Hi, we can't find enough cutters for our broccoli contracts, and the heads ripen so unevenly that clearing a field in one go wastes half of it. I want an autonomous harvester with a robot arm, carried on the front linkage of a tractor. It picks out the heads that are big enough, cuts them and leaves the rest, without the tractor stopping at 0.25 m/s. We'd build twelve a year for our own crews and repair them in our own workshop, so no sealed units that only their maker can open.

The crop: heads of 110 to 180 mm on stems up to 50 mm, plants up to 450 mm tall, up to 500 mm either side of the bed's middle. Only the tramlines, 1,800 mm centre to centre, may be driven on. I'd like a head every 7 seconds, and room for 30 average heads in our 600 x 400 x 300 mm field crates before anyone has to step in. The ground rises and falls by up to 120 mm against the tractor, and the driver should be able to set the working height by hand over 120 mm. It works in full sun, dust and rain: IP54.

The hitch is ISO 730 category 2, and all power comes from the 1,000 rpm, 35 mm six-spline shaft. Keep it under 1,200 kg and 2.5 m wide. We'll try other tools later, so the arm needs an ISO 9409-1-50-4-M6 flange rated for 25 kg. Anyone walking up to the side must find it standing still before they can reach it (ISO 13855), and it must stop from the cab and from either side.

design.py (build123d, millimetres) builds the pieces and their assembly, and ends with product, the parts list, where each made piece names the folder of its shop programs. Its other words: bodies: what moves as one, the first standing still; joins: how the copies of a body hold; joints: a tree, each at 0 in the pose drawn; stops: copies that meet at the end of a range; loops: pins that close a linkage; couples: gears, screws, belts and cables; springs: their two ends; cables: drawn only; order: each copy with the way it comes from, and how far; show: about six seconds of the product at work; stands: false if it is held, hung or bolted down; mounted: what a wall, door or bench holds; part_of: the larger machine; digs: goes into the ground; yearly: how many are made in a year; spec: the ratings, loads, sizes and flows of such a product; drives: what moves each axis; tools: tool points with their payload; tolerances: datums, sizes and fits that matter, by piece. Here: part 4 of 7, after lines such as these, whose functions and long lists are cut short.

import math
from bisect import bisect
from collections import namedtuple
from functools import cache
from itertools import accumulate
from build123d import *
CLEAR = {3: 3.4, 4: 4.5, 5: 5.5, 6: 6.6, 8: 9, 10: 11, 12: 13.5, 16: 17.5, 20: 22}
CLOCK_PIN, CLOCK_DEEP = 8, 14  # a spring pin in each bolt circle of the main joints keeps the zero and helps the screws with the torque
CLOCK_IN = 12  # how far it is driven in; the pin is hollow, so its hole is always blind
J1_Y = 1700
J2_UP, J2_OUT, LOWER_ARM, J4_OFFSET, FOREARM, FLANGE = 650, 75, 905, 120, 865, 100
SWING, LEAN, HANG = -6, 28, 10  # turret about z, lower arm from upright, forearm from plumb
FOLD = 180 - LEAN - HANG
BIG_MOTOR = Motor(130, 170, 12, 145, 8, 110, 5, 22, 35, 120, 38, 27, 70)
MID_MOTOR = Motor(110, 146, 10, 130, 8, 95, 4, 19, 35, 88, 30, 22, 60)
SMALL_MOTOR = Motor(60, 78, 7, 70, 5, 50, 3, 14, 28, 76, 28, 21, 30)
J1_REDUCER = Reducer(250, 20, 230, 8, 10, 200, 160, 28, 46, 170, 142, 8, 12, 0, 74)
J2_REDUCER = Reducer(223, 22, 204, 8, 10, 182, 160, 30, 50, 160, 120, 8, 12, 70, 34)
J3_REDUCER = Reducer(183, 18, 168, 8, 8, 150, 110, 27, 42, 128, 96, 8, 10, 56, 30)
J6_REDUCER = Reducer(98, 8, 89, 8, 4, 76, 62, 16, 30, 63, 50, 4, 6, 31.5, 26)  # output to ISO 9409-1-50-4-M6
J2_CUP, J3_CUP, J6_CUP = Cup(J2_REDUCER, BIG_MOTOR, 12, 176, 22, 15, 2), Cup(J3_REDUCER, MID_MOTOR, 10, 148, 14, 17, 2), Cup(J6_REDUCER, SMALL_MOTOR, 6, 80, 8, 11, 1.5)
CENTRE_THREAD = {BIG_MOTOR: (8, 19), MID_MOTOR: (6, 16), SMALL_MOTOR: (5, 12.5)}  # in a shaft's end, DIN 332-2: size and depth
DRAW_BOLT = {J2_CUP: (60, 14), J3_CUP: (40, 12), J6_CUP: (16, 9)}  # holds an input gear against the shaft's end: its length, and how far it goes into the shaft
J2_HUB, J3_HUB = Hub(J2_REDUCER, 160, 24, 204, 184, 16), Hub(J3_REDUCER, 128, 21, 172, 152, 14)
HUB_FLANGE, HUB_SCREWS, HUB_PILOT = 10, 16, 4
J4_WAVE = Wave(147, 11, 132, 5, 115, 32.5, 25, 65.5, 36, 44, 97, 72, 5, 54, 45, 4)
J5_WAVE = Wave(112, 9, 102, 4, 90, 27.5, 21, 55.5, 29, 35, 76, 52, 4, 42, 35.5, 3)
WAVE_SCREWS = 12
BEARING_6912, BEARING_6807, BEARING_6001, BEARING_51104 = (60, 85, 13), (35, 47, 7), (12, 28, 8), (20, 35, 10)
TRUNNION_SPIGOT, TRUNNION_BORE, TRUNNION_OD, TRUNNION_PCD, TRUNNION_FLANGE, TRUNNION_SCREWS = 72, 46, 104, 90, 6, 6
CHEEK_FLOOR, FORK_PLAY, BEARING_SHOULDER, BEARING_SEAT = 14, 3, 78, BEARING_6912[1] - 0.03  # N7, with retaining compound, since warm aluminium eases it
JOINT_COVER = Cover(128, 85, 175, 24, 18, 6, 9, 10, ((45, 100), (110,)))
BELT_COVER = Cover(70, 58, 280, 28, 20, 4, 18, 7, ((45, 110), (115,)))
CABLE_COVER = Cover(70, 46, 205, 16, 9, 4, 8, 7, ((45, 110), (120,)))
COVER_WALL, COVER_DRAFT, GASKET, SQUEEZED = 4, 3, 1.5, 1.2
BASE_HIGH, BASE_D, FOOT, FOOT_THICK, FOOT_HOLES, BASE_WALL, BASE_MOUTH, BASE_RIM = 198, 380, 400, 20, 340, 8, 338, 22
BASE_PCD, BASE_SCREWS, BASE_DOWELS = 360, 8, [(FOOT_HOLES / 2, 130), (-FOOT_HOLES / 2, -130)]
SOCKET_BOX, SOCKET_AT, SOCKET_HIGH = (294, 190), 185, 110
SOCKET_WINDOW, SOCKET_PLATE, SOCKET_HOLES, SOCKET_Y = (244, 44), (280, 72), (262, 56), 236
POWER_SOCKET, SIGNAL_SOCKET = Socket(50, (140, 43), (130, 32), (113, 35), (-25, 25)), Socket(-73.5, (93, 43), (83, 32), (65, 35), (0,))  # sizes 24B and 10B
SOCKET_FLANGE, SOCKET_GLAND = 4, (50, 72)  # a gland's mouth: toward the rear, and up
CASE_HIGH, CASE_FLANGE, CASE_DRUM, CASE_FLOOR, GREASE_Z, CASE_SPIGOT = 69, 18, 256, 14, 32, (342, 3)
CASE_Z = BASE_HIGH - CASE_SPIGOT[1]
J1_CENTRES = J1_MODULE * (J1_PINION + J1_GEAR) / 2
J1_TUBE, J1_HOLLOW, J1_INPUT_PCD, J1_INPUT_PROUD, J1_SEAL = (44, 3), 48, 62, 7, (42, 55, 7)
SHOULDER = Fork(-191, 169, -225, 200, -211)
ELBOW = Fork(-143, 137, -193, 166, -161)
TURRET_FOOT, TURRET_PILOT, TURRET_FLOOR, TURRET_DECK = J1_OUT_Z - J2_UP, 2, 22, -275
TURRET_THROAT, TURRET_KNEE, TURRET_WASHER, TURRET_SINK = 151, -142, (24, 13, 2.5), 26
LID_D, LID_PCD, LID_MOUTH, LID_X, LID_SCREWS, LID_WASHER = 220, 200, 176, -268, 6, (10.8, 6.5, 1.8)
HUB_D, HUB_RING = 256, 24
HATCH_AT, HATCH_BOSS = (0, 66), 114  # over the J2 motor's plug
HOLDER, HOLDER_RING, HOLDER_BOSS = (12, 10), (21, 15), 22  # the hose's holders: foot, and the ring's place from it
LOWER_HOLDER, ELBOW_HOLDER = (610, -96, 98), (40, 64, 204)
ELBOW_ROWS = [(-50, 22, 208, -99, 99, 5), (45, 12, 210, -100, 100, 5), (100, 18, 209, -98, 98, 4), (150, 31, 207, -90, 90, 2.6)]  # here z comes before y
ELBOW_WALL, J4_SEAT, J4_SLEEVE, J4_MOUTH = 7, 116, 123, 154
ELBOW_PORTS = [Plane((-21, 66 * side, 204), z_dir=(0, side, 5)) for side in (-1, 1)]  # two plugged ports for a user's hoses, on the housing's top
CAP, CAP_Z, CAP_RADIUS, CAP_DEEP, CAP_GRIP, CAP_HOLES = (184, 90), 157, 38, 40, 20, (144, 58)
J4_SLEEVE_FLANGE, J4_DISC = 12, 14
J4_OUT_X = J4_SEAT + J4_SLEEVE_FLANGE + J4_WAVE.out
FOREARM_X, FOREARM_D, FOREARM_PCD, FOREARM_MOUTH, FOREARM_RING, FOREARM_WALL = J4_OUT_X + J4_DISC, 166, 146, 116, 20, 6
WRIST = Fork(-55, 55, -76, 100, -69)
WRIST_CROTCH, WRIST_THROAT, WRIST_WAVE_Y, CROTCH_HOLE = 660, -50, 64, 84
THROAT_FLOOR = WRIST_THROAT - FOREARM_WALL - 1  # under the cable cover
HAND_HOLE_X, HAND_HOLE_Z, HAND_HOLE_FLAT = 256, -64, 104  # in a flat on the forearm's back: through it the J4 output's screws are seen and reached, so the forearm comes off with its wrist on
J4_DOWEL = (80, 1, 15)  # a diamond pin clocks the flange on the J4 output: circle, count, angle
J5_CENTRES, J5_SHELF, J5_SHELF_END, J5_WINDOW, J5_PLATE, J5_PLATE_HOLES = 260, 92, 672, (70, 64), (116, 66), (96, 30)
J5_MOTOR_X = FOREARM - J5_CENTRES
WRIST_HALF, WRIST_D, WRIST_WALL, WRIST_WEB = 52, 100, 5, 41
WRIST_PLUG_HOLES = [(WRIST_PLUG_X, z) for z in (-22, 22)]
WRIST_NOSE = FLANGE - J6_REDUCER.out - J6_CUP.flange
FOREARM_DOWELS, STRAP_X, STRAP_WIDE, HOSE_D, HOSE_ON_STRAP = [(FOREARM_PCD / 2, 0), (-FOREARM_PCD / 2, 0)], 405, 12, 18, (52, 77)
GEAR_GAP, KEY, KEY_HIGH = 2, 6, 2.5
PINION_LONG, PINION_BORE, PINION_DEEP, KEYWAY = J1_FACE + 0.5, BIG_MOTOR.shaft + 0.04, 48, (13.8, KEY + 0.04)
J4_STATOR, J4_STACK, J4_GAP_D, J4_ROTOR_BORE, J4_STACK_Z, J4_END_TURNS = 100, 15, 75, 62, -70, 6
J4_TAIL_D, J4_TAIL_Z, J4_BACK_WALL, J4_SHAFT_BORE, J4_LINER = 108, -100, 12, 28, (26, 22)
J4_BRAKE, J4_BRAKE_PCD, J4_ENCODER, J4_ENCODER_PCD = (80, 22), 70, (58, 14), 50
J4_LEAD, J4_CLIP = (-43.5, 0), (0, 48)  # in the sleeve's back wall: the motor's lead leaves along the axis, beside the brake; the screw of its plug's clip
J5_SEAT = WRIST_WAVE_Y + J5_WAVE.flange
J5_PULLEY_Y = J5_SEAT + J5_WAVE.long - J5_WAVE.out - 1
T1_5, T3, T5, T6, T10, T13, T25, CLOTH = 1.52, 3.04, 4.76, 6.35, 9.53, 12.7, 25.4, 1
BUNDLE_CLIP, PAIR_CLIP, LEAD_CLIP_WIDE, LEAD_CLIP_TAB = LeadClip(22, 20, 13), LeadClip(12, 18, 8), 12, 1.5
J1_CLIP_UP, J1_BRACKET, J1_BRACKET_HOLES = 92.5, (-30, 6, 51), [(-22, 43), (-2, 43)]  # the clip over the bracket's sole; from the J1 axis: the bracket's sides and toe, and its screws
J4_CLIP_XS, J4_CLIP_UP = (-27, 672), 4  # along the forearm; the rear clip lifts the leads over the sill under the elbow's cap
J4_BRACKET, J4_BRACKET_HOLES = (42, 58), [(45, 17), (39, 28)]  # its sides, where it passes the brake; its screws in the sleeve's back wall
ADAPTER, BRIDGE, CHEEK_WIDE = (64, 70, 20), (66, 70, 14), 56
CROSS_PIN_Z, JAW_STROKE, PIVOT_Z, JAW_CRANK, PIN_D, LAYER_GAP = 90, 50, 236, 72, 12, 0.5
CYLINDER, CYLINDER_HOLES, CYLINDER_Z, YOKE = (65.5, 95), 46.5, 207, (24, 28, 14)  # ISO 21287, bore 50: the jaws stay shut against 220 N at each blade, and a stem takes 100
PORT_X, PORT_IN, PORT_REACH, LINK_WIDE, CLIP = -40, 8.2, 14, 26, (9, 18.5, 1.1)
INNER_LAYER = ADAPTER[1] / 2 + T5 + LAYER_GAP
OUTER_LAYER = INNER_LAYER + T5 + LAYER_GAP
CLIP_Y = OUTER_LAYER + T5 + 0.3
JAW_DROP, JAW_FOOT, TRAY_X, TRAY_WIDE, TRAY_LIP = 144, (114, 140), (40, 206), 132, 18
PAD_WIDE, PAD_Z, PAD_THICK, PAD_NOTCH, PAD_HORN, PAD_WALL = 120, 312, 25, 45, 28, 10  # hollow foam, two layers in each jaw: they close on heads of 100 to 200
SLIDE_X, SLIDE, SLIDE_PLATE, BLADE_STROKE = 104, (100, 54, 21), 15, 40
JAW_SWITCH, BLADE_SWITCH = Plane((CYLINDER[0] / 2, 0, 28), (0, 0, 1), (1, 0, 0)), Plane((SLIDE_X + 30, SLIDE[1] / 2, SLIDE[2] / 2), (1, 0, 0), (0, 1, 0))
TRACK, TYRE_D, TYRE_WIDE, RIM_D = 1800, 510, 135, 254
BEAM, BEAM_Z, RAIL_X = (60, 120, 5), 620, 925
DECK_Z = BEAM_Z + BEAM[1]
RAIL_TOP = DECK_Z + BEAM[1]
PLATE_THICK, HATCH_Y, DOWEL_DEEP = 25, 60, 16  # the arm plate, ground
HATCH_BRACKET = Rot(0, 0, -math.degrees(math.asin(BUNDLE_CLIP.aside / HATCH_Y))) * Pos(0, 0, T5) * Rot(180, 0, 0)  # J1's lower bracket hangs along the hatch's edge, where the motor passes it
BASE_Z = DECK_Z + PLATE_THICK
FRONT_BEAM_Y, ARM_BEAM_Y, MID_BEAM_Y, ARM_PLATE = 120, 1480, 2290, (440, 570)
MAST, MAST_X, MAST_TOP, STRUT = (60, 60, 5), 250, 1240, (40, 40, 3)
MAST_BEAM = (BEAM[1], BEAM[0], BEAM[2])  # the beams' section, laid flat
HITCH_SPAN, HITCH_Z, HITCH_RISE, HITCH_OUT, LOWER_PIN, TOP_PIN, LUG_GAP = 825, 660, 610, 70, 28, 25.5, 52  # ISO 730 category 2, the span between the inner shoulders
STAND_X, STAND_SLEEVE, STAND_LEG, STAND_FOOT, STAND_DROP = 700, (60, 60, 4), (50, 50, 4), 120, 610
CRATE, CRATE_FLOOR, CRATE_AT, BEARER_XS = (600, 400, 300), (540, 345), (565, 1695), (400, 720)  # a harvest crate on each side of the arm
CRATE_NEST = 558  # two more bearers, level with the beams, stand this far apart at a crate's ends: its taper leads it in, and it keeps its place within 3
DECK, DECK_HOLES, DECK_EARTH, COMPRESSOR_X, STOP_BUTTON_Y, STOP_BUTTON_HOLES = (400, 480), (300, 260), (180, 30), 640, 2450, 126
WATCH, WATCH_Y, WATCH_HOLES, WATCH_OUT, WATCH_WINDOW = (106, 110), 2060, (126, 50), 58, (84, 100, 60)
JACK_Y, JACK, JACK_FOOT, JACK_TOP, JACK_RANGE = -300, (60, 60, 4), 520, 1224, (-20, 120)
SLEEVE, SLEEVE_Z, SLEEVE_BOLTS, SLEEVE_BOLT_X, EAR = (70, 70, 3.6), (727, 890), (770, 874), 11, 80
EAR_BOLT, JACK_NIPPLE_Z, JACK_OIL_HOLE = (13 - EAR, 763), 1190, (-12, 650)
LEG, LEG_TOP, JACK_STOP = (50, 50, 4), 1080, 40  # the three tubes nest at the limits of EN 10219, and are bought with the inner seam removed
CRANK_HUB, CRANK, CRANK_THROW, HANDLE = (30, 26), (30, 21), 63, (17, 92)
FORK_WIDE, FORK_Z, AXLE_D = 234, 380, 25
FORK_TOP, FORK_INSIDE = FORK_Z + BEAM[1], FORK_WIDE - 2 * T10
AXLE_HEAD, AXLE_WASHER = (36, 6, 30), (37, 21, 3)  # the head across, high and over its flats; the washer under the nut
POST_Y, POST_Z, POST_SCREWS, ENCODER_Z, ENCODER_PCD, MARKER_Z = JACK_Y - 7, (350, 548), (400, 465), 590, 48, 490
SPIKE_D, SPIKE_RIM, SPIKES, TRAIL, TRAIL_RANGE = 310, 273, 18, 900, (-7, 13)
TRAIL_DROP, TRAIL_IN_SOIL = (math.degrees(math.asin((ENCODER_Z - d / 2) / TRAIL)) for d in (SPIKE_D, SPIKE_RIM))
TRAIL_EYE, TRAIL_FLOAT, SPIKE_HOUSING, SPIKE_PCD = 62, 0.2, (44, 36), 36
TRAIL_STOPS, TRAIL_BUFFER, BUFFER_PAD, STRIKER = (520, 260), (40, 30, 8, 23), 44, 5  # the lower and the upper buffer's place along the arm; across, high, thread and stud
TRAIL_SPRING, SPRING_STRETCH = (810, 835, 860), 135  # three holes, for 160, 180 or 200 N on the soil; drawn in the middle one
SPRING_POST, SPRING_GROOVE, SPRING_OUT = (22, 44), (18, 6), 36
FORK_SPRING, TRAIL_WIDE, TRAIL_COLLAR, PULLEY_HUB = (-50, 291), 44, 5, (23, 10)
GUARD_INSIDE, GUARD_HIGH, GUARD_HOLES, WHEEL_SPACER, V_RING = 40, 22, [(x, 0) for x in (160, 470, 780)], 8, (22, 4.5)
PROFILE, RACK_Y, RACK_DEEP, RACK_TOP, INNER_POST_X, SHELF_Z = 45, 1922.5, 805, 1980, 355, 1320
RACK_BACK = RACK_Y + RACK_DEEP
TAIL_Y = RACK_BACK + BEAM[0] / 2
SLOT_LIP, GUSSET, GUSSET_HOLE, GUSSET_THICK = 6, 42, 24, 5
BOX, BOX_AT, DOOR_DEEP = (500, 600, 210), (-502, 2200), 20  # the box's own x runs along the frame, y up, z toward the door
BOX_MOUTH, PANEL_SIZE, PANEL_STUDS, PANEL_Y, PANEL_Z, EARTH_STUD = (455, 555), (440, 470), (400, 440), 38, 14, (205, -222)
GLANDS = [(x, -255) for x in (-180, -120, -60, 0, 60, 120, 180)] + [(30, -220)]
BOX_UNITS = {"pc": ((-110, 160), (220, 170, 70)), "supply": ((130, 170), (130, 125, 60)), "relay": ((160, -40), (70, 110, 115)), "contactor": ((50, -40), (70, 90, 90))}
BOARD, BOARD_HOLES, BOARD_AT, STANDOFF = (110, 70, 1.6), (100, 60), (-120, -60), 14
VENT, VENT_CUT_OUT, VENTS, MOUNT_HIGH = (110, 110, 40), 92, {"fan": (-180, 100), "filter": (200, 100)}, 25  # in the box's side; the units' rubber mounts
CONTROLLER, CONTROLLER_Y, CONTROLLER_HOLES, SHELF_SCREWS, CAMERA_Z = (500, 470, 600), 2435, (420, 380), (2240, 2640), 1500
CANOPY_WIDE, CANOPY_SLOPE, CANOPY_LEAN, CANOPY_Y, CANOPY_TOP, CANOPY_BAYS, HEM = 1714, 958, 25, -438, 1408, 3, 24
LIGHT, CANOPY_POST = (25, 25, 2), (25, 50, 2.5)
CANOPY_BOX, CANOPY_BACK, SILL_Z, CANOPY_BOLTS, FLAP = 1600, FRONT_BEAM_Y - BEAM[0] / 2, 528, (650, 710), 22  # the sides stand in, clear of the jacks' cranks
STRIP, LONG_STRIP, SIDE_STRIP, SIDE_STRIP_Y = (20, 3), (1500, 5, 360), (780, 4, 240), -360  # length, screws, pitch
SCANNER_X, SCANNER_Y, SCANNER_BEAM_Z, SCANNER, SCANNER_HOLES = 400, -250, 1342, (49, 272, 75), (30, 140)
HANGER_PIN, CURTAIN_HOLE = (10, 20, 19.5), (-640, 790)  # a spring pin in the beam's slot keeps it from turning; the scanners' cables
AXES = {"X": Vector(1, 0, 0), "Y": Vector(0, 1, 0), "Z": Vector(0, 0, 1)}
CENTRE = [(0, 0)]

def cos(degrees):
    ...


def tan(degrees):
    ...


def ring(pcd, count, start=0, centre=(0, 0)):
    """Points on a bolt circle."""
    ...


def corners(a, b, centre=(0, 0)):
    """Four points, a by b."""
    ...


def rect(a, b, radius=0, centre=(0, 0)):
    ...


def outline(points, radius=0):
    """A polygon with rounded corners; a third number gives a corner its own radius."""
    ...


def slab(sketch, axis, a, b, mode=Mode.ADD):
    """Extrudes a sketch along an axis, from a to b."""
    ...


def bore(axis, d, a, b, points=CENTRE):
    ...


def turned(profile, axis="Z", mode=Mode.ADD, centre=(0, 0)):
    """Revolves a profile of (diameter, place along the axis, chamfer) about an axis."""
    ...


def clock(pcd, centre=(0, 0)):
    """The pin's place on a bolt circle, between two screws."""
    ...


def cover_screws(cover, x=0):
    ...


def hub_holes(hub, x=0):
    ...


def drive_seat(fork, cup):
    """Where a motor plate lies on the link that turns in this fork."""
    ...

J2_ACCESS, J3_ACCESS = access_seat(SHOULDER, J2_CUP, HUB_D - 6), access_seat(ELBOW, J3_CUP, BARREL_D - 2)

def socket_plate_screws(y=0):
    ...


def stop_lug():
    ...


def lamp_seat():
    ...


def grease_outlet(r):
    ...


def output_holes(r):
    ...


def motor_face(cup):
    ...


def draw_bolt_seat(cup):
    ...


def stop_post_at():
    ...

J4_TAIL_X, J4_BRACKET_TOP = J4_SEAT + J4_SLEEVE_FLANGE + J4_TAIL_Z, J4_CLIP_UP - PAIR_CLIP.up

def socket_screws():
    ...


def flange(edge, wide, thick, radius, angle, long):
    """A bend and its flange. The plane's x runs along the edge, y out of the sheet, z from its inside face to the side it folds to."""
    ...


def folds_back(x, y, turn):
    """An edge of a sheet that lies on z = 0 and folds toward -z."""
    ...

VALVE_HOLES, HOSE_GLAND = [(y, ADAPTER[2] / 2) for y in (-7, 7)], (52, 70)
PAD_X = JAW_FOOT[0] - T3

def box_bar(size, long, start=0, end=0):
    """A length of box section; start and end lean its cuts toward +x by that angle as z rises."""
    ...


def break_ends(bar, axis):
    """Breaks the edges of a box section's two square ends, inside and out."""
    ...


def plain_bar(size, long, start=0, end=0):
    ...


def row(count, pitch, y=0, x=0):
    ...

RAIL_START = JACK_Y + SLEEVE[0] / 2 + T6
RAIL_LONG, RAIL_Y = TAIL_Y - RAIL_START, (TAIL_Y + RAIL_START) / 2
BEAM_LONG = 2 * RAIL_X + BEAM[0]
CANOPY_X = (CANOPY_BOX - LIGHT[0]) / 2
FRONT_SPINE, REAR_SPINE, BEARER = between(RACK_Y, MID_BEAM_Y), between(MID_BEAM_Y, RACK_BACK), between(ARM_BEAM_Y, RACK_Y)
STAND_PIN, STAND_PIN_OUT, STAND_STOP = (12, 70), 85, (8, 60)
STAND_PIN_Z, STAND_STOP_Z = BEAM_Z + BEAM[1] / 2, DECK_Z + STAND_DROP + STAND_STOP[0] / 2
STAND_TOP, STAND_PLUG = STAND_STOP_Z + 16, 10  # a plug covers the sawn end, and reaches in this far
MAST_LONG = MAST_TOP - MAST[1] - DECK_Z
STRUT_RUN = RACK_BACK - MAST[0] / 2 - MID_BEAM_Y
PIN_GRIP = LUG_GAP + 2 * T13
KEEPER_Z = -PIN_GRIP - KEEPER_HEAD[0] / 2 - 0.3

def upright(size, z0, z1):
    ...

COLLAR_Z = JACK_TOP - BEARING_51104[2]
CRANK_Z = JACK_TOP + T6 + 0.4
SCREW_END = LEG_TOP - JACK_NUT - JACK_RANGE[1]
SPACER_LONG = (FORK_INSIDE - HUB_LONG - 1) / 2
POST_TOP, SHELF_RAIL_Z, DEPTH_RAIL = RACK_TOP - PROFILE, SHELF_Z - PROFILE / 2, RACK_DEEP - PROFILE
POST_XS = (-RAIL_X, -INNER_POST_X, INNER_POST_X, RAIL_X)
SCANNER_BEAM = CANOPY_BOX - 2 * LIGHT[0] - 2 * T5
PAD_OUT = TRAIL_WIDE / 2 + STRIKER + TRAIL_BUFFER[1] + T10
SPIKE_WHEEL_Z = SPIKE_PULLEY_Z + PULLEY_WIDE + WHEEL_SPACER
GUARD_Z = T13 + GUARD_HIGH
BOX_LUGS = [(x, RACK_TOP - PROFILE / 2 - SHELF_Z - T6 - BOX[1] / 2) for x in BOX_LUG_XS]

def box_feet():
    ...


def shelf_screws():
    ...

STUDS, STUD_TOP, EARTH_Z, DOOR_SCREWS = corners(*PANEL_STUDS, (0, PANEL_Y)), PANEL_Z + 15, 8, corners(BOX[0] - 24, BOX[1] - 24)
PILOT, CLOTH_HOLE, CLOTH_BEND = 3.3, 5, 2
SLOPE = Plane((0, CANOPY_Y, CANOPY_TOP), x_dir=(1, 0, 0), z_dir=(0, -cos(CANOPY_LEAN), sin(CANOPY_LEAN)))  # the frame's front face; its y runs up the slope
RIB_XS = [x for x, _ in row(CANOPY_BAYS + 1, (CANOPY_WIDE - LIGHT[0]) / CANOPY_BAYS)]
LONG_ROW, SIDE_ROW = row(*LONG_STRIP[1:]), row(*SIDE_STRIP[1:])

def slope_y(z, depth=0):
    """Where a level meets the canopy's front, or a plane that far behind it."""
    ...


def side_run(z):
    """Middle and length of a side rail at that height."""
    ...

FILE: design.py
ROOF_RAIL_Z, SILL_RAIL_Z = CANOPY_TOP - LIGHT[0] / 2, SILL_Z + LIGHT[0] / 2


def make_canopy_head_rail():
    with BuildPart() as rail:
        box_bar(LIGHT, CANOPY_WIDE)
        break_ends(rail, Axis.X)
    return rail.part


def make_canopy_foot_rail():
    with BuildPart() as rail:
        box_bar(LIGHT, CANOPY_WIDE)
        break_ends(rail, Axis.X)
        bore("Y", PILOT, -LIGHT[0], 0, LONG_ROW)
    return rail.part


@cache
def make_canopy_rib():
    return plain_bar(LIGHT, CANOPY_SLOPE - 2 * LIGHT[0])


@cache
def make_roof_rail():
    return plain_bar(LIGHT, side_run(ROOF_RAIL_Z)[1], CANOPY_LEAN)


@cache
def make_sill_rail():
    middle, long = side_run(SILL_RAIL_Z)
    with BuildPart() as rail:
        box_bar(LIGHT, long, CANOPY_LEAN)
        bore("Y", PILOT, -LIGHT[0], LIGHT[0], [(SIDE_STRIP_Y + x - middle, 0) for x, _ in SIDE_ROW])
    return rail.part


@cache
def make_canopy_post():
    """The screws' heads go through its front wall and clamp the rear one."""
    with BuildPart() as post:
        upright(CANOPY_POST, SILL_Z, CANOPY_TOP)
        break_ends(post, Axis.Z)
        bore("Y", CLEAR[8], 0, CANOPY_POST[1], [(0, z) for z in CANOPY_BOLTS])
        bore("Y", 14, -CANOPY_POST[1], 0, [(0, z) for z in CANOPY_BOLTS])
    return post.part


def make_canopy_back_rail():
    with BuildPart() as rail:
        box_bar(LIGHT, CANOPY_BOX - 2 * LIGHT[0])
        bore("Z", PILOT, 0, LIGHT[0], LONG_ROW)
        bore("Y", PILOT, -LIGHT[0], 0, [(x + 15, 0) for x, _ in LONG_ROW])
    return rail.part


@cache
def make_beam_hanger():
    with BuildPart() as plate:
        slab(rect(60, CANOPY_TOP - SCANNER_BEAM_Z + 18, 6, (0, (CANOPY_TOP - SCANNER_BEAM_Z - 30) / 2)), "Z", 0, T5)
        bore("Z", CLEAR[12], 0, T5)
        bore("Z", HANGER_PIN[0], 0, T5, [(0, HANGER_PIN[2])])
    return plate.part


def clamp_strip(long, holes):
    with BuildPart() as strip:
        slab(rect(long, STRIP[0]), "Z", 0, STRIP[1])
        bore("Z", CLOTH_HOLE, 0, STRIP[1], holes)
    return strip.part


@cache
def make_long_strip():
    return clamp_strip(LONG_STRIP[0], LONG_ROW)


@cache
def make_side_strip():
    return clamp_strip(SIDE_STRIP[0], SIDE_ROW)


SHEET_HALF = CANOPY_WIDE / 2 + CLOTH - CLOTH_BEND
SHEET_TOP, SHEET_FOOT = CLOTH / cos(CANOPY_LEAN) - CLOTH_BEND * tan((90 - CANOPY_LEAN) / 2), CLOTH_BEND - CANOPY_SLOPE


def make_front_sheet():
    """Drawn on the slope; its flaps wrap the frame, and the top one laps over the roof."""
    high, middle = SHEET_TOP - SHEET_FOOT, (SHEET_TOP + SHEET_FOOT) / 2
    with BuildPart() as sheet:
        slab(rect(2 * SHEET_HALF, high, 0, (0, middle)), "Z", 0, CLOTH)
        flange(folds_back(0, SHEET_TOP, 0), 2 * SHEET_HALF - 4, CLOTH, CLOTH_BEND, 90 - CANOPY_LEAN, FLAP + 10)
        flange(folds_back(0, SHEET_FOOT, 180), 2 * SHEET_HALF - 4, CLOTH, CLOTH_BEND, 90, FLAP)
        for side in (1, -1):
            flange(folds_back(side * SHEET_HALF, middle, -90 * side), high - 4, CLOTH, CLOTH_BEND, 90, FLAP)
        bore("Y", CLOTH_HOLE, -CANOPY_SLOPE - 2, 1 - CANOPY_SLOPE, [(x, -LIGHT[0] / 2) for x, _ in LONG_ROW])
    return sheet.part


def band(long):
    with BuildPart() as strip:
        slab(rect(long, HEM), "Z", 0, CLOTH)
    return strip.part


HEM_LONG, SEAM_LONG = 2 * SHEET_HALF, SHEET_TOP - SHEET_FOOT - 2 * HEM


@cache
def make_hem_band():
    return band(HEM_LONG)


@cache
def make_seam_band():
    return band(SEAM_LONG)


def make_roof_sheet():
    """Lies on z = 0, with y as in the product."""
    front, start, half = CANOPY_Y + 3, CANOPY_Y + 50, CANOPY_BOX / 2 + CLOTH - CLOTH_BEND
    with BuildPart() as sheet:
        slab(outline([(3 - half, front), (half - 3, front), (half - 3, start), (half, start), (half, CANOPY_BACK), (-half, CANOPY_BACK), (-half, start), (3 - half, start)]), "Z", 0, CLOTH)
        for side in (1, -1):
            flange(folds_back(side * half, (start + CANOPY_BACK) / 2, -90 * side), CANOPY_BACK - start, CLOTH, CLOTH_BEND, 90, FLAP)
        bore("Z", CLOTH_HOLE, 0, CLOTH, [(x, CANOPY_BACK - LIGHT[0] / 2) for x, _ in LONG_ROW])
    return sheet.part


@cache
def make_side_curtain():
    """Notched round the head rail and the foot rail."""
    top, high, low, behind = CANOPY_TOP - 3, CANOPY_TOP - 36, SILL_Z + 37, LIGHT[0] + 2
    front = [(slope_y(z, depth), z) for z, depth in ((top, behind), (high, behind), (high, 3), (low, 3), (low, behind), (SILL_Z, behind))]
    with BuildPart() as curtain:
        slab(outline([(CANOPY_BACK - 1, SILL_Z), (CANOPY_BACK - 1, top), *front]), "Z", 0, CLOTH)
        bore("Z", CLOTH_HOLE, 0, CLOTH, [(SIDE_STRIP_Y + x, SILL_RAIL_Z) for x, _ in SIDE_ROW])
    return curtain.part


def make_rear_curtain():
    """Slit along its foot, so that the plants pass."""
    wide, foot = CANOPY_BOX - 2 * LIGHT[0] - 4, SILL_Z
    with BuildPart() as curtain:
        slab(rect(wide, CANOPY_TOP - 1 - foot, 0, (0, (CANOPY_TOP - 1 + foot) / 2)) - [rect(4, 140, 0, p) for p in row(10, 150, foot)], "Z", 0, CLOTH)
        bore("Z", CLOTH_HOLE, 0, CLOTH, [(x + 15, ROOF_RAIL_Z) for x, _ in LONG_ROW])
        bore("Z", 18, 0, CLOTH, [CURTAIN_HOLE])
    return curtain.part


# ---------------------------------------------------------------- where things lie

X, Y, Z = AXES.values()
FLIP, ABOUT, SIDES = Rot(180, 0, 0), Rot(0, 0, 180), (-1, 1)


def frame(x, y, z, along=X, up=Z):
    return Plane((x, y, z), x_dir=along, z_dir=up).location


def facing(y, side, x=0):
    return frame(x, y, 0, X, Y * side)


def ahead(x, y=0, z=0):
    return frame(x, y, z, Y, X)


def on(at, points, z=0, turn=Rot(0, 0, 0)):
    return [at * Pos(x, y, z) * turn for x, y in points]


def on_all(places, points=CENTRE, z=0, turn=Rot(0, 0, 0)):
    return [p for at in places for p in on(at, points, z, turn)]


def point(at, x=0, y=0, z=0):
    return list((at * Pos(x, y, z)).position)


def way(at, x=0, y=0, z=0):
    return list(((at * Pos(x, y, z)).position - at.position).normalized())


# the arm's links
BASE = Pos(0, J1_Y, BASE_Z)
TURRET = BASE * Rot(0, 0, SWING) * frame(0, -J2_OUT, J2_UP, Z, Y)
LOWER = TURRET * Rot(0, LEAN, 0)
FORK = LOWER * Pos(LOWER_ARM, 0, 0)
UPPER = FORK * Rot(0, FOLD, 0)
FORE = UPPER * Pos(0, 0, J4_OFFSET)
KNUCKLE = FORE * Pos(FOREARM, 0, 0)
WRIST_AT = KNUCKLE * Rot(0, HANG, 0)

# its drives: each lies on its reducer's seat
CASE = BASE * Pos(0, 0, CASE_Z)
J1 = CASE * Pos(0, 0, CASE_HIGH)
J2_SEAT, J3_SEAT = (facing(drive_seat(fork, cup) - cup.flange, -1) for fork, cup in ((SHOULDER, J2_CUP), (ELBOW, J3_CUP)))
J2, J3 = LOWER * J2_SEAT, UPPER * J3_SEAT
J1_OUT, J2_OUTPUT, J3_OUTPUT = J1 * Rot(0, 0, SWING), TURRET * J2_SEAT, FORK * J3_SEAT
J2_HUB_AT, J3_HUB_AT = J2_OUTPUT * Pos(0, 0, J2_REDUCER.out), J3_OUTPUT * Pos(0, 0, J3_REDUCER.out)
J4, J4_OUT = FORE * ahead(J4_SEAT + J4_SLEEVE_FLANGE), FORE * ahead(J4_OUT_X)
J5, J5_OUT = KNUCKLE * facing(J5_SEAT, -1), WRIST_AT * facing(J5_SEAT, -1)
J6 = WRIST_AT * ahead(WRIST_NOSE + J6_CUP.flange)
STOP_POST, GREASE_WAYS = CASE * Pos(*stop_post_at(), CASE_FLANGE), [CASE * frame(side * CASE_DRUM / 2, 0, GREASE_Z, Y, X * side) for side in (1, -1)]
J1_MOTOR = CASE * Pos(0, J1_CENTRES, 0)
QUARTER = Rot(0, 0, 90)  # turns the J2 motor's socket toward its hatch, and the J3 motor's toward the elbow's cap
J2_MOTOR, J3_MOTOR, J6_MOTOR = (at * Pos(0, 0, motor_face(cup)) for at, cup in ((J2 * QUARTER, J2_CUP), (J3 * QUARTER, J3_CUP), (J6, J6_CUP)))
TURRET_BOLTS = on(TURRET * ahead(TURRET_FOOT + TURRET_FLOOR - 2, 0, J2_OUT), output_holes(J1_REDUCER))
J5_MOTOR = FORE * facing(J5_SHELF, 1, J5_MOTOR_X)
J1_GEAR_AT, J1_PINION_AT = (at * Pos(0, 0, CASE_FLOOR + GEAR_GAP) for at in (CASE, J1_MOTOR))
J4_TAIL = J4 * Pos(0, 0, J4_TAIL_Z)
J4_ENCODER_AT = J4_TAIL * Pos(0, 0, -J4_BRAKE[1])
J5_BELT, J5_PULLEY = FORE * facing(J5_PULLEY_Y, 1, J5_MOTOR_X), KNUCKLE * facing(J5_PULLEY_Y, 1)

# its covers: each lies on its gasket's seat
JOINT_SEATS = [link * facing(y, side) for link, fork in ((TURRET, SHOULDER), (FORK, ELBOW)) for y, side in ((fork.left_seat, -1), (fork.right_seat, 1))]
BELT_SEAT, CABLE_SEAT = KNUCKLE * facing(WRIST.right_seat, 1), KNUCKLE * facing(WRIST.left_seat, -1)
CAP_SEAT, LID_SEAT = UPPER * frame(ELBOW_ROWS[0][0], 0, CAP_Z, Y, -X), TURRET * ahead(LID_X, 0, J2_OUT)
SEALED = Pos(0, 0, SQUEEZED)
TRUNNIONS = [TURRET * facing(SHOULDER.right + CHEEK_FLOOR, 1), FORK * facing(ELBOW.right + CHEEK_FLOOR, 1), KNUCKLE * facing(WRIST.left_floor, -1)]
TRUNNION_BEARINGS = on_all(TRUNNIONS, z=-CHEEK_FLOOR - FORK_PLAY - BEARING_6912[2])
LID_SEATS = [LID_SEAT, Pos(0, J1_Y + HATCH_Y, DECK_Z) * FLIP]
LIDS = [seat * SEALED for seat in LID_SEATS]
LID_BOLTS = on_all(LIDS, ring(LID_PCD, LID_SCREWS), T3)
SOCKET_FACE = BASE * Pos(0, SOCKET_Y, SOCKET_HIGH)
SOCKET_SEAT, BEACON = SOCKET_FACE * SEALED, LOWER * lamp_seat().location
POWER_AT, SIGNAL_AT = (SOCKET_SEAT * Pos(socket.x, 0, T10) for socket in (POWER_SOCKET, SIGNAL_SOCKET))
HATCHES = [LOWER * Pos(*HATCH_AT, HUB_D / 2), FORE * ahead(WRIST_CROTCH), FORE * Pos(HAND_HOLE_X, 0, HAND_HOLE_Z) * FLIP]
WRIST_PLUGS = [J4_TAIL * Pos(*J4_CLIP) * FLIP * ABOUT, *(FORE * frame(x, WRIST.left_floor, z, X * math.copysign(1, -z), -Y) for x, z in WRIST_PLUG_HOLES)]  # J4, J5, J6
HOLDERS = [LOWER * Pos(*LOWER_HOLDER) * ABOUT, UPPER * Pos(*ELBOW_HOLDER)]
J1_BRACKETS = [TURRET * ahead(TURRET_FOOT + TURRET_FLOOR, 0, J2_OUT), BASE * HATCH_BRACKET]
J1_CLIPS = [at * frame(-BUNDLE_CLIP.aside, BUNDLE_CLIP.up, J1_CLIP_UP, -Z, -Y) for at in J1_BRACKETS]

J4_CLIPS = [FORE * frame(J4_CLIP_XS[0], PAIR_CLIP.aside, J4_BRACKET_TOP, -X), FORE * frame(J4_CLIP_XS[1], THROAT_FLOOR, PAIR_CLIP.aside, -X, -Y)]

# the hand
HAND = J6 * Pos(0, 0, J6_REDUCER.out)
HALVES = [HAND, HAND * ABOUT]
BARREL = HAND * Pos(0, 0, CYLINDER_Z) * FLIP
CHEEKS = [half * facing(-ADAPTER[1] / 2, -1) for half in HALVES]
TRAYS = [half * Pos(0, 0, PIVOT_Z + JAW_DROP) * FLIP for half in HALVES]
SLIDES = [half * Pos(0, 0, PIVOT_Z + JAW_DROP + T3) for half in HALVES]
SWITCHES = [BARREL * JAW_SWITCH.location, *(at * BLADE_SWITCH.location for at in SLIDES)]
HAND_PINS = [HAND * facing(0, -1) * Pos(x, z) for x, z in ((0, CROSS_PIN_Z), (0, PIVOT_Z), (JAW_CRANK, PIVOT_Z), (-JAW_CRANK, PIVOT_Z))]
ROD_ANGLE = math.degrees(math.atan2(PIVOT_Z - CROSS_PIN_Z, JAW_CRANK))
JAW_ARMS = [half * facing(y, -1) * Pos(0, PIVOT_Z) for half in HALVES for y in (-INNER_LAYER, OUTER_LAYER + T5)]
PUSH_RODS = [half * facing(y, -1) * Pos(0, CROSS_PIN_Z) * Rot(0, 0, ROD_ANGLE) for half in HALVES for y in (INNER_LAYER + T5, -OUTER_LAYER)]

# main frame and headstock
BEAM_MID, HITCH_Y, DECK_Y = BEAM_Z + BEAM[1] / 2, TAIL_Y + HITCH_OUT, (MID_BEAM_Y + RACK_BACK) / 2
RAILS = [frame(side * RAIL_X, RAIL_Y, DECK_Z + BEAM[1] / 2, Y) for side in SIDES]
FRONT_BEAM, CROSS_BEAMS, RACK_BEAMS = Pos(0, FRONT_BEAM_Y, BEAM_MID), [Pos(0, y, BEAM_MID) for y in (ARM_BEAM_Y, MID_BEAM_Y)], [Pos(0, y, BEAM_MID) for y in (RACK_Y, RACK_BACK)]
MAST_BAR = Pos(0, TAIL_Y - MAST_BEAM[0] / 2, MAST_TOP - MAST[1] / 2)
DECKS = [Pos(x, DECK_Y, DECK_Z) for x in (0, COMPRESSOR_X)]
STANDS = [Pos(side * STAND_X, TAIL_Y + STAND_SLEEVE[1] / 2, 0) for side in SIDES]
STAND_PINS = [stand * frame(side * STAND_SLEEVE[0] / 2, 0, STAND_PIN_Z, Y, X * side) for stand, side in zip(STANDS, SIDES)]
HITCH = [ahead(side * (HITCH_SPAN + LUG_GAP) / 2, HITCH_Y, HITCH_Z) for side in SIDES] + [ahead(0, HITCH_Y, HITCH_Z + HITCH_RISE)]
HITCH_PINS = on_all(HITCH, z=PIN_GRIP / 2)
KEEPERS = [pin * frame(LOWER_PIN - d / 2, 0, KEEPER_Z, -Y, X) for pin, d in zip(HITCH_PINS, (LOWER_PIN, LOWER_PIN, TOP_PIN))]  # each ring lies on its hitch pin
STOP_STATIONS = [frame(side * (RAIL_X + BEAM[0] / 2), STOP_BUTTON_Y, DECK_Z + BEAM[1] / 2, Y, X * side) for side in SIDES]
WATCHES = [frame(side * (RAIL_X + BEAM[0] / 2), WATCH_Y, DECK_Z + BEAM[1] / 2, Y * side, X * side) for side in SIDES]


def both_ends(bars, long):
    return [bar * turn * Pos(long / 2, 0, 0) for bar in bars for turn in (ABOUT, Rot(0, 0, 0))]


def lug_pair(hitch):
    return [hitch * Pos(0, 0, z) for z in (-PIN_GRIP / 2, LUG_GAP / 2)]


# jacks, wheels and the ground encoder
JACKS = [Pos(side * TRACK / 2, JACK_Y, 0) for side in SIDES]
CRANKS = on_all(JACKS, z=CRANK_Z)
JACK_SCREWS = on_all(JACKS, z=COLLAR_Z)
WHEELS = [frame(side * TRACK / 2, 0, TYRE_D / 2, Y, X * side) for side in SIDES]
FORK_SIDES = [ahead(side * TRACK / 2 + x) for side in SIDES for x in (-FORK_WIDE / 2, FORK_INSIDE / 2)]
ENCODER_PLATE = FORK_SIDES[0] * Pos(0, 0, -T10)
PIVOT = FORK_SIDES[0] * Pos(JACK_Y, ENCODER_Z)
TRAILING = PIVOT * Rot(0, 0, -TRAIL_DROP) * Pos(0, 0, TRAIL_FLOAT)
SPIKE_HUB = TRAILING * Pos(TRAIL, 0)
GUARD, SPIKE_WHEEL = TRAILING * Pos(0, 0, GUARD_Z), SPIKE_HUB * Pos(0, 0, SPIKE_WHEEL_Z)
SPIKE_BEARINGS = [SPIKE_HUB * Pos(0, 0, z) for z in (-BEARING_6001[2], -SPIKE_HOUSING[1])]
ENCODER_POST = frame(point(ENCODER_PLATE)[0] - PROFILE / 2, POST_Y, sum(POST_Z) / 2, Z, -X)
MARKER = ENCODER_POST * Pos(MARKER_Z - sum(POST_Z) / 2, 0, PROFILE / 2)
BUFFER_PADS = [TRAILING * Rot(0, 0, end) * frame(x, side * PAD_OUT, T13 / 2, X, Y * -side) for end, x, side in zip(TRAIL_RANGE, TRAIL_STOPS, SIDES)]
SPRING_POSTS = [FORK_SIDES[0] * Pos(*FORK_SPRING) * FLIP, TRAILING * Pos(TRAIL_SPRING[1], 0) * FLIP]
SPRING_EYES = [Vector(point(FORK_SIDES[0])[0] - SPRING_OUT, *point(post)[1:]) for post in SPRING_POSTS]
SPRING_WAY = (SPRING_EYES[1] - SPRING_EYES[0]).normalized()
SPRING_D, SPRING_WIRE, SPRING_LONG = 32, 4.5, round((SPRING_EYES[1] - SPRING_EYES[0]).length - SPRING_POST[0] - 0.2, 1)  # 3.2 N/mm, 410 N at work
SPRING_AT = Plane(SPRING_EYES[0] + SPRING_WAY * (SPRING_POST[0] / 2 + 0.1), z_dir=SPRING_WAY).location

# white frame: a bar's screws come from its own +z
FACES = ((RACK_Y, -Y), (RACK_BACK, Y))
OUTER_POSTS = [frame(x, y, (POST_TOP + RAIL_TOP) / 2, Z, out) for y, out in FACES for x in (-RAIL_X, RAIL_X)]
INNER_POSTS = [frame(x, y, (POST_TOP + DECK_Z) / 2, Z, out) for y, out in FACES for x in (-INNER_POST_X, INNER_POST_X)]
TOP_RAILS = [Pos(0, y, RACK_TOP - PROFILE / 2) for y, _ in FACES]
BOX_RAIL_X = BOX_AT[0] + T5 + PROFILE / 2
DEPTH_RAILS = [frame(x, RACK_Y + RACK_DEEP / 2, z, Y) for xs, z in ((POST_XS, SHELF_RAIL_Z), ((-RAIL_X, RAIL_X, BOX_RAIL_X), RACK_TOP - PROFILE / 2)) for x in xs]
GUSSETS = ([frame(x + side * PROFILE / 2, RACK_Y, POST_TOP, X * side, -Z) for x in POST_XS for side in SIDES if abs(x + side) < RAIL_X]
           + [frame(side * (RAIL_X - PROFILE / 2), RACK_BACK, POST_TOP, X * -side, -Z) for side in SIDES]
           + [frame(side * RAIL_X, y - out.Y * PROFILE / 2, POST_TOP, -out, -Z) for side in SIDES for y, out in FACES]
           + [frame(BOX_RAIL_X + PROFILE / 2, y - out.Y * PROFILE / 2, RACK_TOP - PROFILE / 2, X, -out) for y, out in FACES])
GUSSET_FEET = on_all(GUSSETS, [(GUSSET_HOLE, 0)]) + [at * frame(0, 0, GUSSET_HOLE, Z, X) for at in GUSSETS]
SHELF = Pos(0, 0, SHELF_Z)
SHELF_NUTS = on(SHELF, shelf_screws(), 0, Rot(0, 0, 90))
BOX_BACK = frame(*BOX_AT, SHELF_Z + T6 + BOX[1] / 2, -Y, -X)
PANEL_BACK, PANEL = BOX_BACK * Pos(0, 0, PANEL_Z), BOX_BACK * Pos(0, 0, PANEL_Z + T5)
BOARD_SEAT = PANEL_BACK * Pos(*BOARD_AT, STANDOFF)
VENT_AT = {name: BOX_BACK * frame(-BOX[0] / 2, *at, Z, -X) for name, at in VENTS.items()}
CABINET = Pos(0, CONTROLLER_Y, SHELF_Z + T6)
CAMERAS = [frame(side * RAIL_X, RACK_Y - PROFILE / 2, CAMERA_Z, Z, -Y) for side in SIDES]
UNIT_AT = {name: PANEL * Pos(*at) for name, (at, _) in BOX_UNITS.items()}

# canopy
FRONT = SLOPE.location
TUBE = LIGHT[0]
FOOT_RAIL, BACK_RAIL = FRONT * Pos(0, TUBE / 2 - CANOPY_SLOPE, -TUBE / 2), Pos(0, CANOPY_BACK - TUBE / 2, ROOF_RAIL_Z)
SCANNER_RAIL = Pos(0, SCANNER_Y, SCANNER_BEAM_Z)
SCANNER_FEET = on(SCANNER_RAIL, row(2, 2 * SCANNER_X), -PROFILE / 2)
SCANNERS = on_all(SCANNER_FEET, z=-T6)
SCANNER_NUTS = on_all(SCANNER_FEET, row(2, 88), 0, FLIP)
HANGERS = [frame(side * SCANNER_BEAM / 2, SCANNER_Y, SCANNER_BEAM_Z, Y * side, X * side) for side in SIDES]
LONG_STRIPS = [FOOT_RAIL * facing(-TUBE / 2 - CLOTH, -1), BACK_RAIL * Pos(0, 0, TUBE / 2 + CLOTH), BACK_RAIL * facing(-TUBE / 2 - CLOTH, -1, 15)]
SIDE_STRIPS = [frame(side * (CANOPY_BOX / 2 + CLOTH), SIDE_STRIP_Y, SILL_RAIL_Z, Y, X * side) for side in SIDES]
CANOPY_BOLT_AT = [(side * CANOPY_X, z) for side in SIDES for z in CANOPY_BOLTS]


def make_trail_spring():
    with BuildPart() as spring:
        turned([(SPRING_D - 2 * SPRING_WIRE, 0), (SPRING_D, 0), (SPRING_D, SPRING_LONG), (SPRING_D - 2 * SPRING_WIRE, SPRING_LONG)])
    return spring.part


def side_rails(z):
    return [frame(side * CANOPY_X, side_run(z)[0], z, Y) for side in SIDES]


AT = {  # the places of every piece that comes more than once
    "Main motor": [J1_MOTOR, J2_MOTOR],
    "Wrist motor": [J5_MOTOR * ABOUT, J6_MOTOR * ABOUT],
    "Trunnion": TRUNNIONS,
    "Trunnion inner ring": TRUNNION_BEARINGS,
    "Trunnion outer ring": TRUNNION_BEARINGS,
    "Joint gasket": JOINT_SEATS,
    "Joint cover": [seat * SEALED for seat in JOINT_SEATS],
    "Lid gasket": LID_SEATS,
    "Lid lock washer": LID_BOLTS,
    "J1 clip bracket": J1_BRACKETS,
    "J1 cable clip": J1_CLIPS,
    "J4 cable clip": J4_CLIPS,
    "Trunnion liner": TRUNNIONS,
    "Base dowel": on(BASE, BASE_DOWELS[:1], -DOWEL_DEEP),
    "Base diamond pin": on(BASE, BASE_DOWELS[1:], -DOWEL_DEEP, Rot(0, 0, math.degrees(math.atan2(*BASE_DOWELS[0][::-1])))),
    "Dowel": on(J4_OUT, FOREARM_DOWELS[:1], 4) + on(HAND, [(J6_REDUCER.out_pcd / 2, 0)], -8),
    "Diamond pin": on(J4_OUT, FOREARM_DOWELS[1:], 4) + on(J4_OUT, ring(*J4_DOWEL), J4_DISC, Rot(0, 0, J4_DOWEL[2]) * FLIP),
    "Clocking pin": on(BASE, clock(BASE_PCD), BASE_HIGH - CLOCK_IN) + on(J1, clock(J1_REDUCER.pcd), -CLOCK_IN) + on(J1_OUT, clock(J1_REDUCER.out_pcd), J1_REDUCER.out - CLOCK_IN)
    + [place for at, hub in ((J2_HUB_AT, J2_HUB), (J3_HUB_AT, J3_HUB)) for place in on(at, clock(hub.reducer.out_pcd), -CLOCK_IN) + on(at, clock(hub.pcd), hub.long - CLOCK_IN)],
    "Long clocking pin": [at * Pos(*clock(cup.reducer.pcd)[0], -cup.flange - CLOCK_DEEP) for at, cup in ((J2, J2_CUP), (J3, J3_CUP))],
    "Turret washer": TURRET_BOLTS,
    "Main spigot ring": on_all([J1, J2], z=-0.8),
    "Pilot ring": on_all([J1_MOTOR, J2_MOTOR], z=0.8) + on_all([J3], z=-0.8),
    "Grease nipple": [GREASE_WAYS[0], *(at * Pos(0, 0, r.out - HUB_PILOT - 2) for at, r in ((J2_OUTPUT, J2_REDUCER), (J3_OUTPUT, J3_REDUCER))), *(jack * Pos(0, 0, JACK_NIPPLE_Z) * facing(-JACK[1] / 2, -1) for jack in JACKS)],
    "Grease plug": [GREASE_WAYS[1], *(at * grease_outlet(r).location for at, r in ((J1, J1_REDUCER), (J2, J2_REDUCER), (J3, J3_REDUCER)))],
    "Access plug": [link * seat.location * Pos(0, 0, -0.5) for link, seat in ((LOWER, J2_ACCESS), *((UPPER, seat) for seat in (J3_ACCESS, *ELBOW_PORTS)))],
    "Hose holder": HOLDERS,
    "Hatch plug": HATCHES,
    "Wrist plug": WRIST_PLUGS,
    "Hand cheek": CHEEKS,
    "Hand pin": HAND_PINS,
    "Pin clip": [pin * Pos(0, 0, z) * Rot(0, 0, turn) for pin, turn in zip(HAND_PINS, (90, -90, -90, -90)) for z in (CLIP_Y + 0.05, -CLIP_Y - CLIP[2] - 0.05)],
    "Push rod": PUSH_RODS,
    "Jaw arm": JAW_ARMS,
    "Jaw tray": TRAYS,
    "Pad plate": [half * ahead(PAD_X, 0, PAD_Z) for half in HALVES],
    "Jaw pad": [half * Pos(0, 0, PAD_Z + k * PAD_THICK) for half in HALVES for k in range(2)],
    "Blade cylinder": SLIDES,
    "Blade slide": SLIDES,
    "Cylinder switch": SWITCHES,
    "Blade": [SLIDES[0] * Pos(0, 0, SLIDE[2]), SLIDES[1] * Pos(0, 0, SLIDE[2] + T3)],
    "Side rail": RAILS,
    "Cross beam": CROSS_BEAMS,
    "Rack beam": RACK_BEAMS,
    "Beam plug": both_ends([FRONT_BEAM, *CROSS_BEAMS, *RACK_BEAMS], BEAM_LONG) + both_ends(RAILS, RAIL_LONG)[1::2],
    "Mast plug": both_ends([MAST_BAR], 2 * MAST_X + MAST[0]),
    "Deck": DECKS,
    "Front spine": [frame(side * MAST_X, FRONT_SPINE[0], BEAM_MID, Y) for side in SIDES],
    "Rear spine": [frame(side * MAST_X, REAR_SPINE[0], BEAM_MID, Y) for side in SIDES],
    "Crate bearer": [frame(side * x, BEARER[0], BEAM_Z + STRUT[1] / 2, Y) for side in SIDES for x in BEARER_XS]
    + [frame(x, BEARER[0], DECK_Z - STRUT[1] / 2, Y) for side in SIDES for x, _ in row(2, CRATE_NEST + STRUT[0], 0, side * CRATE_AT[0])],
    "Crate": [Pos(side * CRATE_AT[0], CRATE_AT[1], BEAM_Z + STRUT[1]) for side in SIDES],
    "Stand sleeve": STANDS,
    "Stand leg": STANDS,
    "Stand plug": [stand * frame(0, 0, STAND_TOP, Z, X) for stand in STANDS],
    "Stand foot": on_all(STANDS, z=BEAM_Z - T6),
    "Stand stop": [stand * ahead(-STAND_STOP[1] / 2, 0, STAND_STOP_Z) for stand in STANDS],
    "Stand pin": STAND_PINS,
    "Mast post": [frame(side * MAST_X, RACK_BACK, DECK_Z + MAST_LONG / 2, Z, X) for side in SIDES],
    "Mast strut": [frame(side * MAST_X, MID_BEAM_Y + STRUT_RUN / 2, DECK_Z + STRUT_RUN / 2, Y + Z, Y - Z) for side in SIDES],
    "Lower lug": lug_pair(HITCH[0]) + lug_pair(HITCH[1]),
    "Top lug": lug_pair(HITCH[2]),
    "Lower pin": HITCH_PINS[:2],
    "Keeper pin": KEEPERS,
    "Jack plate": [frame(-TRACK / 2, RAIL_START, 0, X, -Y), frame(TRACK / 2, RAIL_START - T6, 0, -X, Y)],
    "Jack sleeve": JACKS,
    "Jack tube": JACKS,
    "Jack stop": [jack * frame(0, JACK[1] / 2, SLEEVE_Z[0] - JACK_STOP / 2, X, Y) for jack in JACKS],
    "Jack cap": on_all(JACKS, z=JACK_TOP),
    "Jack leg": JACKS,
    "Jack nut": on_all(JACKS, z=LEG_TOP),
    "Jack screw": JACK_SCREWS,
    "Stop washer": on_all(JACKS, z=SCREW_END - 2),
    "Thrust shaft washer": JACK_SCREWS,
    "Thrust housing washer": on_all(JACKS, z=JACK_TOP - 4.98),
    "Crank hub": CRANKS,
    "Crank arm": on_all(CRANKS, z=CRANK_HUB[1]),
    "Crank handle": on_all(CRANKS, [(-CRANK_THROW, 0)], CRANK_HUB[1] + T10),
    "Crank pin": [jack * Pos(0, 0, CRANK_Z + 11) * facing(CRANK_HUB[0] / 2, -1) for jack in JACKS],
    "Fork beam": on_all(JACKS, z=FORK_Z + BEAM[1] / 2),
    "Fork side": FORK_SIDES[1:],
    "Axle": on_all(WHEELS, z=FORK_WIDE / 2),
    "Axle spacer": [wheel * Pos(0, 0, z) for wheel in WHEELS for z in (FORK_INSIDE / 2 - SPACER_LONG, -FORK_INSIDE / 2)],
    "Axle washer": on_all(WHEELS, z=-FORK_WIDE / 2, turn=FLIP),
    "Axle nut": on_all(WHEELS, z=-FORK_WIDE / 2 - AXLE_WASHER[2], turn=FLIP),
    "Tyre": WHEELS,
    "Rim": WHEELS,
    "Guard spacer": on(TRAILING, GUARD_HOLES, T13),
    "Spike inner ring": SPIKE_BEARINGS,
    "Spike outer ring": SPIKE_BEARINGS,
    "Outer post": OUTER_POSTS,
    "Inner post": INNER_POSTS,
    "Top rail": TOP_RAILS,
    "Rail cap": [rail * frame(side * (RAIL_X + PROFILE / 2), 0, 0, Y, X * -side) for rail in TOP_RAILS for side in SIDES],  # over the sawn ends
    "Depth rail": DEPTH_RAILS,
    "Gusset": GUSSETS,
    "Slot nut": GUSSET_FEET + SHELF_NUTS + CAMERAS + SCANNER_NUTS + on(BOX_BACK, BOX_LUGS, -T5),
    "Gland": on(BOX_BACK, GLANDS, 0, FLIP),
    "Gland nut": on(BOX_BACK, GLANDS, T1_5),
    "Standoff": on(PANEL_BACK, corners(*BOARD_HOLES, BOARD_AT)),
    "Panel nut": on(PANEL, STUDS),
    "Bonded seal": on(SHELF, box_feet(), T6 + T1_5),
    "Lock nut": on(SHELF, box_feet(), 0, FLIP) + on(facing(CANOPY_BACK + BEAM[2], -1), CANOPY_BOLT_AT, 0, FLIP),
    "Sleeve nut": on_all([jack * facing(-SLEEVE[1] / 2, -1) for jack in JACKS], [(SLEEVE_BOLT_X, z) for z in SLEEVE_BOLTS]),
    "Spring post": SPRING_POSTS,
    "Buffer pad": BUFFER_PADS,
    "Trail stop": on_all(BUFFER_PADS, z=T10),
    "Stop station": STOP_STATIONS,
    "Stop head": STOP_STATIONS,
    "Reset button": STOP_STATIONS,
    "Safety scanner": WATCHES,
    "Scanner window": WATCHES,
    "Camera": CAMERAS,
    "Scanner": SCANNERS,
    "Scanner bracket": SCANNERS,
    "Canopy rib": on(FRONT, [(x, -CANOPY_SLOPE / 2) for x in RIB_XS], -TUBE / 2, Rot(0, 0, 90)),
    "Roof rail": side_rails(ROOF_RAIL_Z),
    "Sill rail": side_rails(SILL_RAIL_Z),
    "Canopy post": [Pos(side * CANOPY_X, CANOPY_BACK - CANOPY_POST[1] / 2, 0) for side in SIDES],
    "Beam hanger": HANGERS,
    "Hanger pin": on_all(HANGERS, [(0, HANGER_PIN[2])], T5 - HANGER_PIN[1]),
    "Long strip": LONG_STRIPS,
    "Side strip": SIDE_STRIPS,
    "Hem band": on(FRONT, [(0, SHEET_TOP - HEM / 2), (0, SHEET_FOOT + HEM / 2)], CLOTH),
    "Seam band": on(FRONT, [(max(min(x, SHEET_HALF - HEM / 2), HEM / 2 - SHEET_HALF), (SHEET_TOP + SHEET_FOOT) / 2) for x in RIB_XS], CLOTH, Rot(0, 0, 90)),
    "Side curtain": [ahead(-CANOPY_BOX / 2 - CLOTH), ahead(CANOPY_BOX / 2)],
}


def motor_screws(at, motor):
    return on(at, ring(motor.pcd, 4, 45), -motor.flange, FLIP)


def case_screws(at, reducer):
    return on(at, ring(reducer.pcd, reducer.count, 22.5), reducer.flange)


def hub_screws(at, hub):
    return on(at, hub_holes(hub), hub.long + HUB_FLANGE)


CAP_HEAD, SUNK_HEAD, HEX_HEAD, TAPPING = "ISO4762", "ISO10642", "ISO4017", "TAPPING"
SCREWS = {  # kind, thread, length, places. All go in with medium thread lock, which also seals them, but for tapping screws, earth screws, those with a lock nut and those through plastic
    "Base bolt": (CAP_HEAD, 16, 40, on(BASE, corners(FOOT_HOLES, FOOT_HOLES), FOOT_THICK - 1)),
    "Socket plate screw": (CAP_HEAD, 5, 20, on(SOCKET_SEAT, socket_plate_screws(), T10)),
    "Socket screw": (CAP_HEAD, 4, 12, on(SOCKET_SEAT, socket_screws(), T10 + SOCKET_FLANGE)),
    "Gear case screw": (CAP_HEAD, 10, 30, on(CASE, ring(BASE_PCD, BASE_SCREWS, 22.5), CASE_FLANGE)),
    "Motor screw": (CAP_HEAD, 8, 25, motor_screws(J1_MOTOR, BIG_MOTOR) + motor_screws(J2_MOTOR, BIG_MOTOR) + motor_screws(J3_MOTOR, MID_MOTOR)),
    "Pinion screw": (CAP_HEAD, 8, 20, on(J1_PINION_AT, CENTRE, PINION_LONG + T3)),
    **{f"{joint} input screw": (CAP_HEAD, CENTRE_THREAD[cup.motor][0], DRAW_BOLT[cup][0], on(at, CENTRE, draw_bolt_seat(cup))) for joint, at, cup in (("J2", J2, J2_CUP), ("J3", J3, J3_CUP), ("J6", J6, J6_CUP))},
    "J1 gear screw": (CAP_HEAD, 5, 20, on(J1_GEAR_AT, ring(J1_INPUT_PCD, 6), 6, FLIP)),
    "J1 case screw": (CAP_HEAD, 10, 40, case_screws(J1, J1_REDUCER)),
    "Turret screw": (CAP_HEAD, 12, 40, on_all(TURRET_BOLTS, z=TURRET_WASHER[2])),
    "Stop screw": (CAP_HEAD, 12, 20, on(TURRET * ahead(TURRET_FOOT - TURRET_PILOT), [stop_lug()], 0, FLIP)),

    "Lid screw": (CAP_HEAD, 6, 16, on_all(LID_BOLTS, z=LID_WASHER[2])),
    "Clip bracket screw": (CAP_HEAD, 4, 12, on(J1_BRACKETS[0], J1_BRACKET_HOLES, T5) + on(J1_BRACKETS[1], J1_BRACKET_HOLES, 0, FLIP) + on(J4_TAIL, J4_BRACKET_HOLES, -T5, FLIP)),
    "Clip screw, thread lock": (CAP_HEAD, 4, 8, on_all(J1_CLIPS + J4_CLIPS, z=LEAD_CLIP_TAB)),
    "J2 case screw": (CAP_HEAD, 10, 55, case_screws(J2, J2_REDUCER)),
    "J2 output screw": (CAP_HEAD, 12, 35, on(J2_HUB_AT, output_holes(J2_REDUCER), J2_HUB.web)),
    "J3 case screw": (CAP_HEAD, 8, 45, case_screws(J3, J3_REDUCER)),
    "J3 output screw": (CAP_HEAD, 10, 30, on(J3_HUB_AT, output_holes(J3_REDUCER), J3_HUB.web)),
    "Hub screw": (CAP_HEAD, 8, 25, hub_screws(J2_HUB_AT, J2_HUB) + hub_screws(J3_HUB_AT, J3_HUB)),
    "Trunnion screw": (CAP_HEAD, 5, 16, on_all(TRUNNIONS, ring(TRUNNION_PCD, TRUNNION_SCREWS), TRUNNION_FLANGE)),
    "Joint cover screw": (CAP_HEAD, 6, 20, on_all(AT["Joint cover"], cover_screws(JOINT_COVER), JOINT_COVER.grip)),
    "Cap screw": (CAP_HEAD, 5, 30, on(CAP_SEAT * SEALED, corners(*CAP_HOLES), CAP_GRIP)),
    "J4 case screw": (CAP_HEAD, 5, 30, on(J4, ring(J4_WAVE.pcd, WAVE_SCREWS), J4_WAVE.flange)),
    "J4 shaft screw": (CAP_HEAD, 4, 35, on(J4, ring(J4_WAVE.in_pcd, 6), J4_STACK_Z - 0.5, FLIP)),
    "J4 brake screw": (CAP_HEAD, 4, 30, on(J4_ENCODER_AT, ring(J4_BRAKE_PCD, 3, 90), 0, FLIP)),
    "J4 encoder screw": (CAP_HEAD, 3, 20, on(J4_ENCODER_AT, ring(J4_ENCODER_PCD, 2, 90), -J4_ENCODER[1], FLIP)),
    "J4 output screw": (CAP_HEAD, 5, 20, on(J4_OUT, ring(J4_WAVE.out_pcd, WAVE_SCREWS), J4_DISC)),
    "Forearm screw": (CAP_HEAD, 6, 20, on(J4_OUT, ring(FOREARM_PCD, 8, 22.5), 7, FLIP)),
    "J5 motor screw": (CAP_HEAD, 5, 12, motor_screws(J5_MOTOR, SMALL_MOTOR)),
    "J5 plate screw": (CAP_HEAD, 5, 16, on(J5_MOTOR, corners(*J5_PLATE_HOLES), T6)),
    "J5 case screw": (CAP_HEAD, 4, 16, on(J5, ring(J5_WAVE.pcd, WAVE_SCREWS), 0, FLIP)),
    "J5 output screw": (CAP_HEAD, 4, 16, on(WRIST_AT * facing(WRIST_WEB, -1), ring(J5_WAVE.out_pcd, WAVE_SCREWS))),
    "J5 pulley screw": (CAP_HEAD, 3, 12, on(J5_PULLEY, ring(J5_WAVE.in_pcd, 6), 8)),
    "Wrist plug screw": (CAP_HEAD, 4, 10, on_all(WRIST_PLUGS, z=3)),
    "Holder screw": (CAP_HEAD, 6, 20, on_all(HOLDERS, z=HOLDER[1])),
    "Belt cover screw": (CAP_HEAD, 4, 25, on(BELT_SEAT * SEALED, cover_screws(BELT_COVER), BELT_COVER.grip)),
    "Cable cover screw": (CAP_HEAD, 4, 16, on(CABLE_SEAT * SEALED, cover_screws(CABLE_COVER), CABLE_COVER.grip)),
    "J6 motor screw": (CAP_HEAD, 5, 16, motor_screws(J6_MOTOR, SMALL_MOTOR)),
    "J6 case screw": (CAP_HEAD, 4, 25, case_screws(J6, J6_REDUCER)),
    "Adapter screw": (CAP_HEAD, 6, 20, on(HAND, output_holes(J6_REDUCER), ADAPTER[2] - 8)),
    "Valve screw": (CAP_HEAD, 4, 20, on(HAND * ahead(-ADAPTER[0] / 2 - 12), VALVE_HOLES, 0, FLIP)),
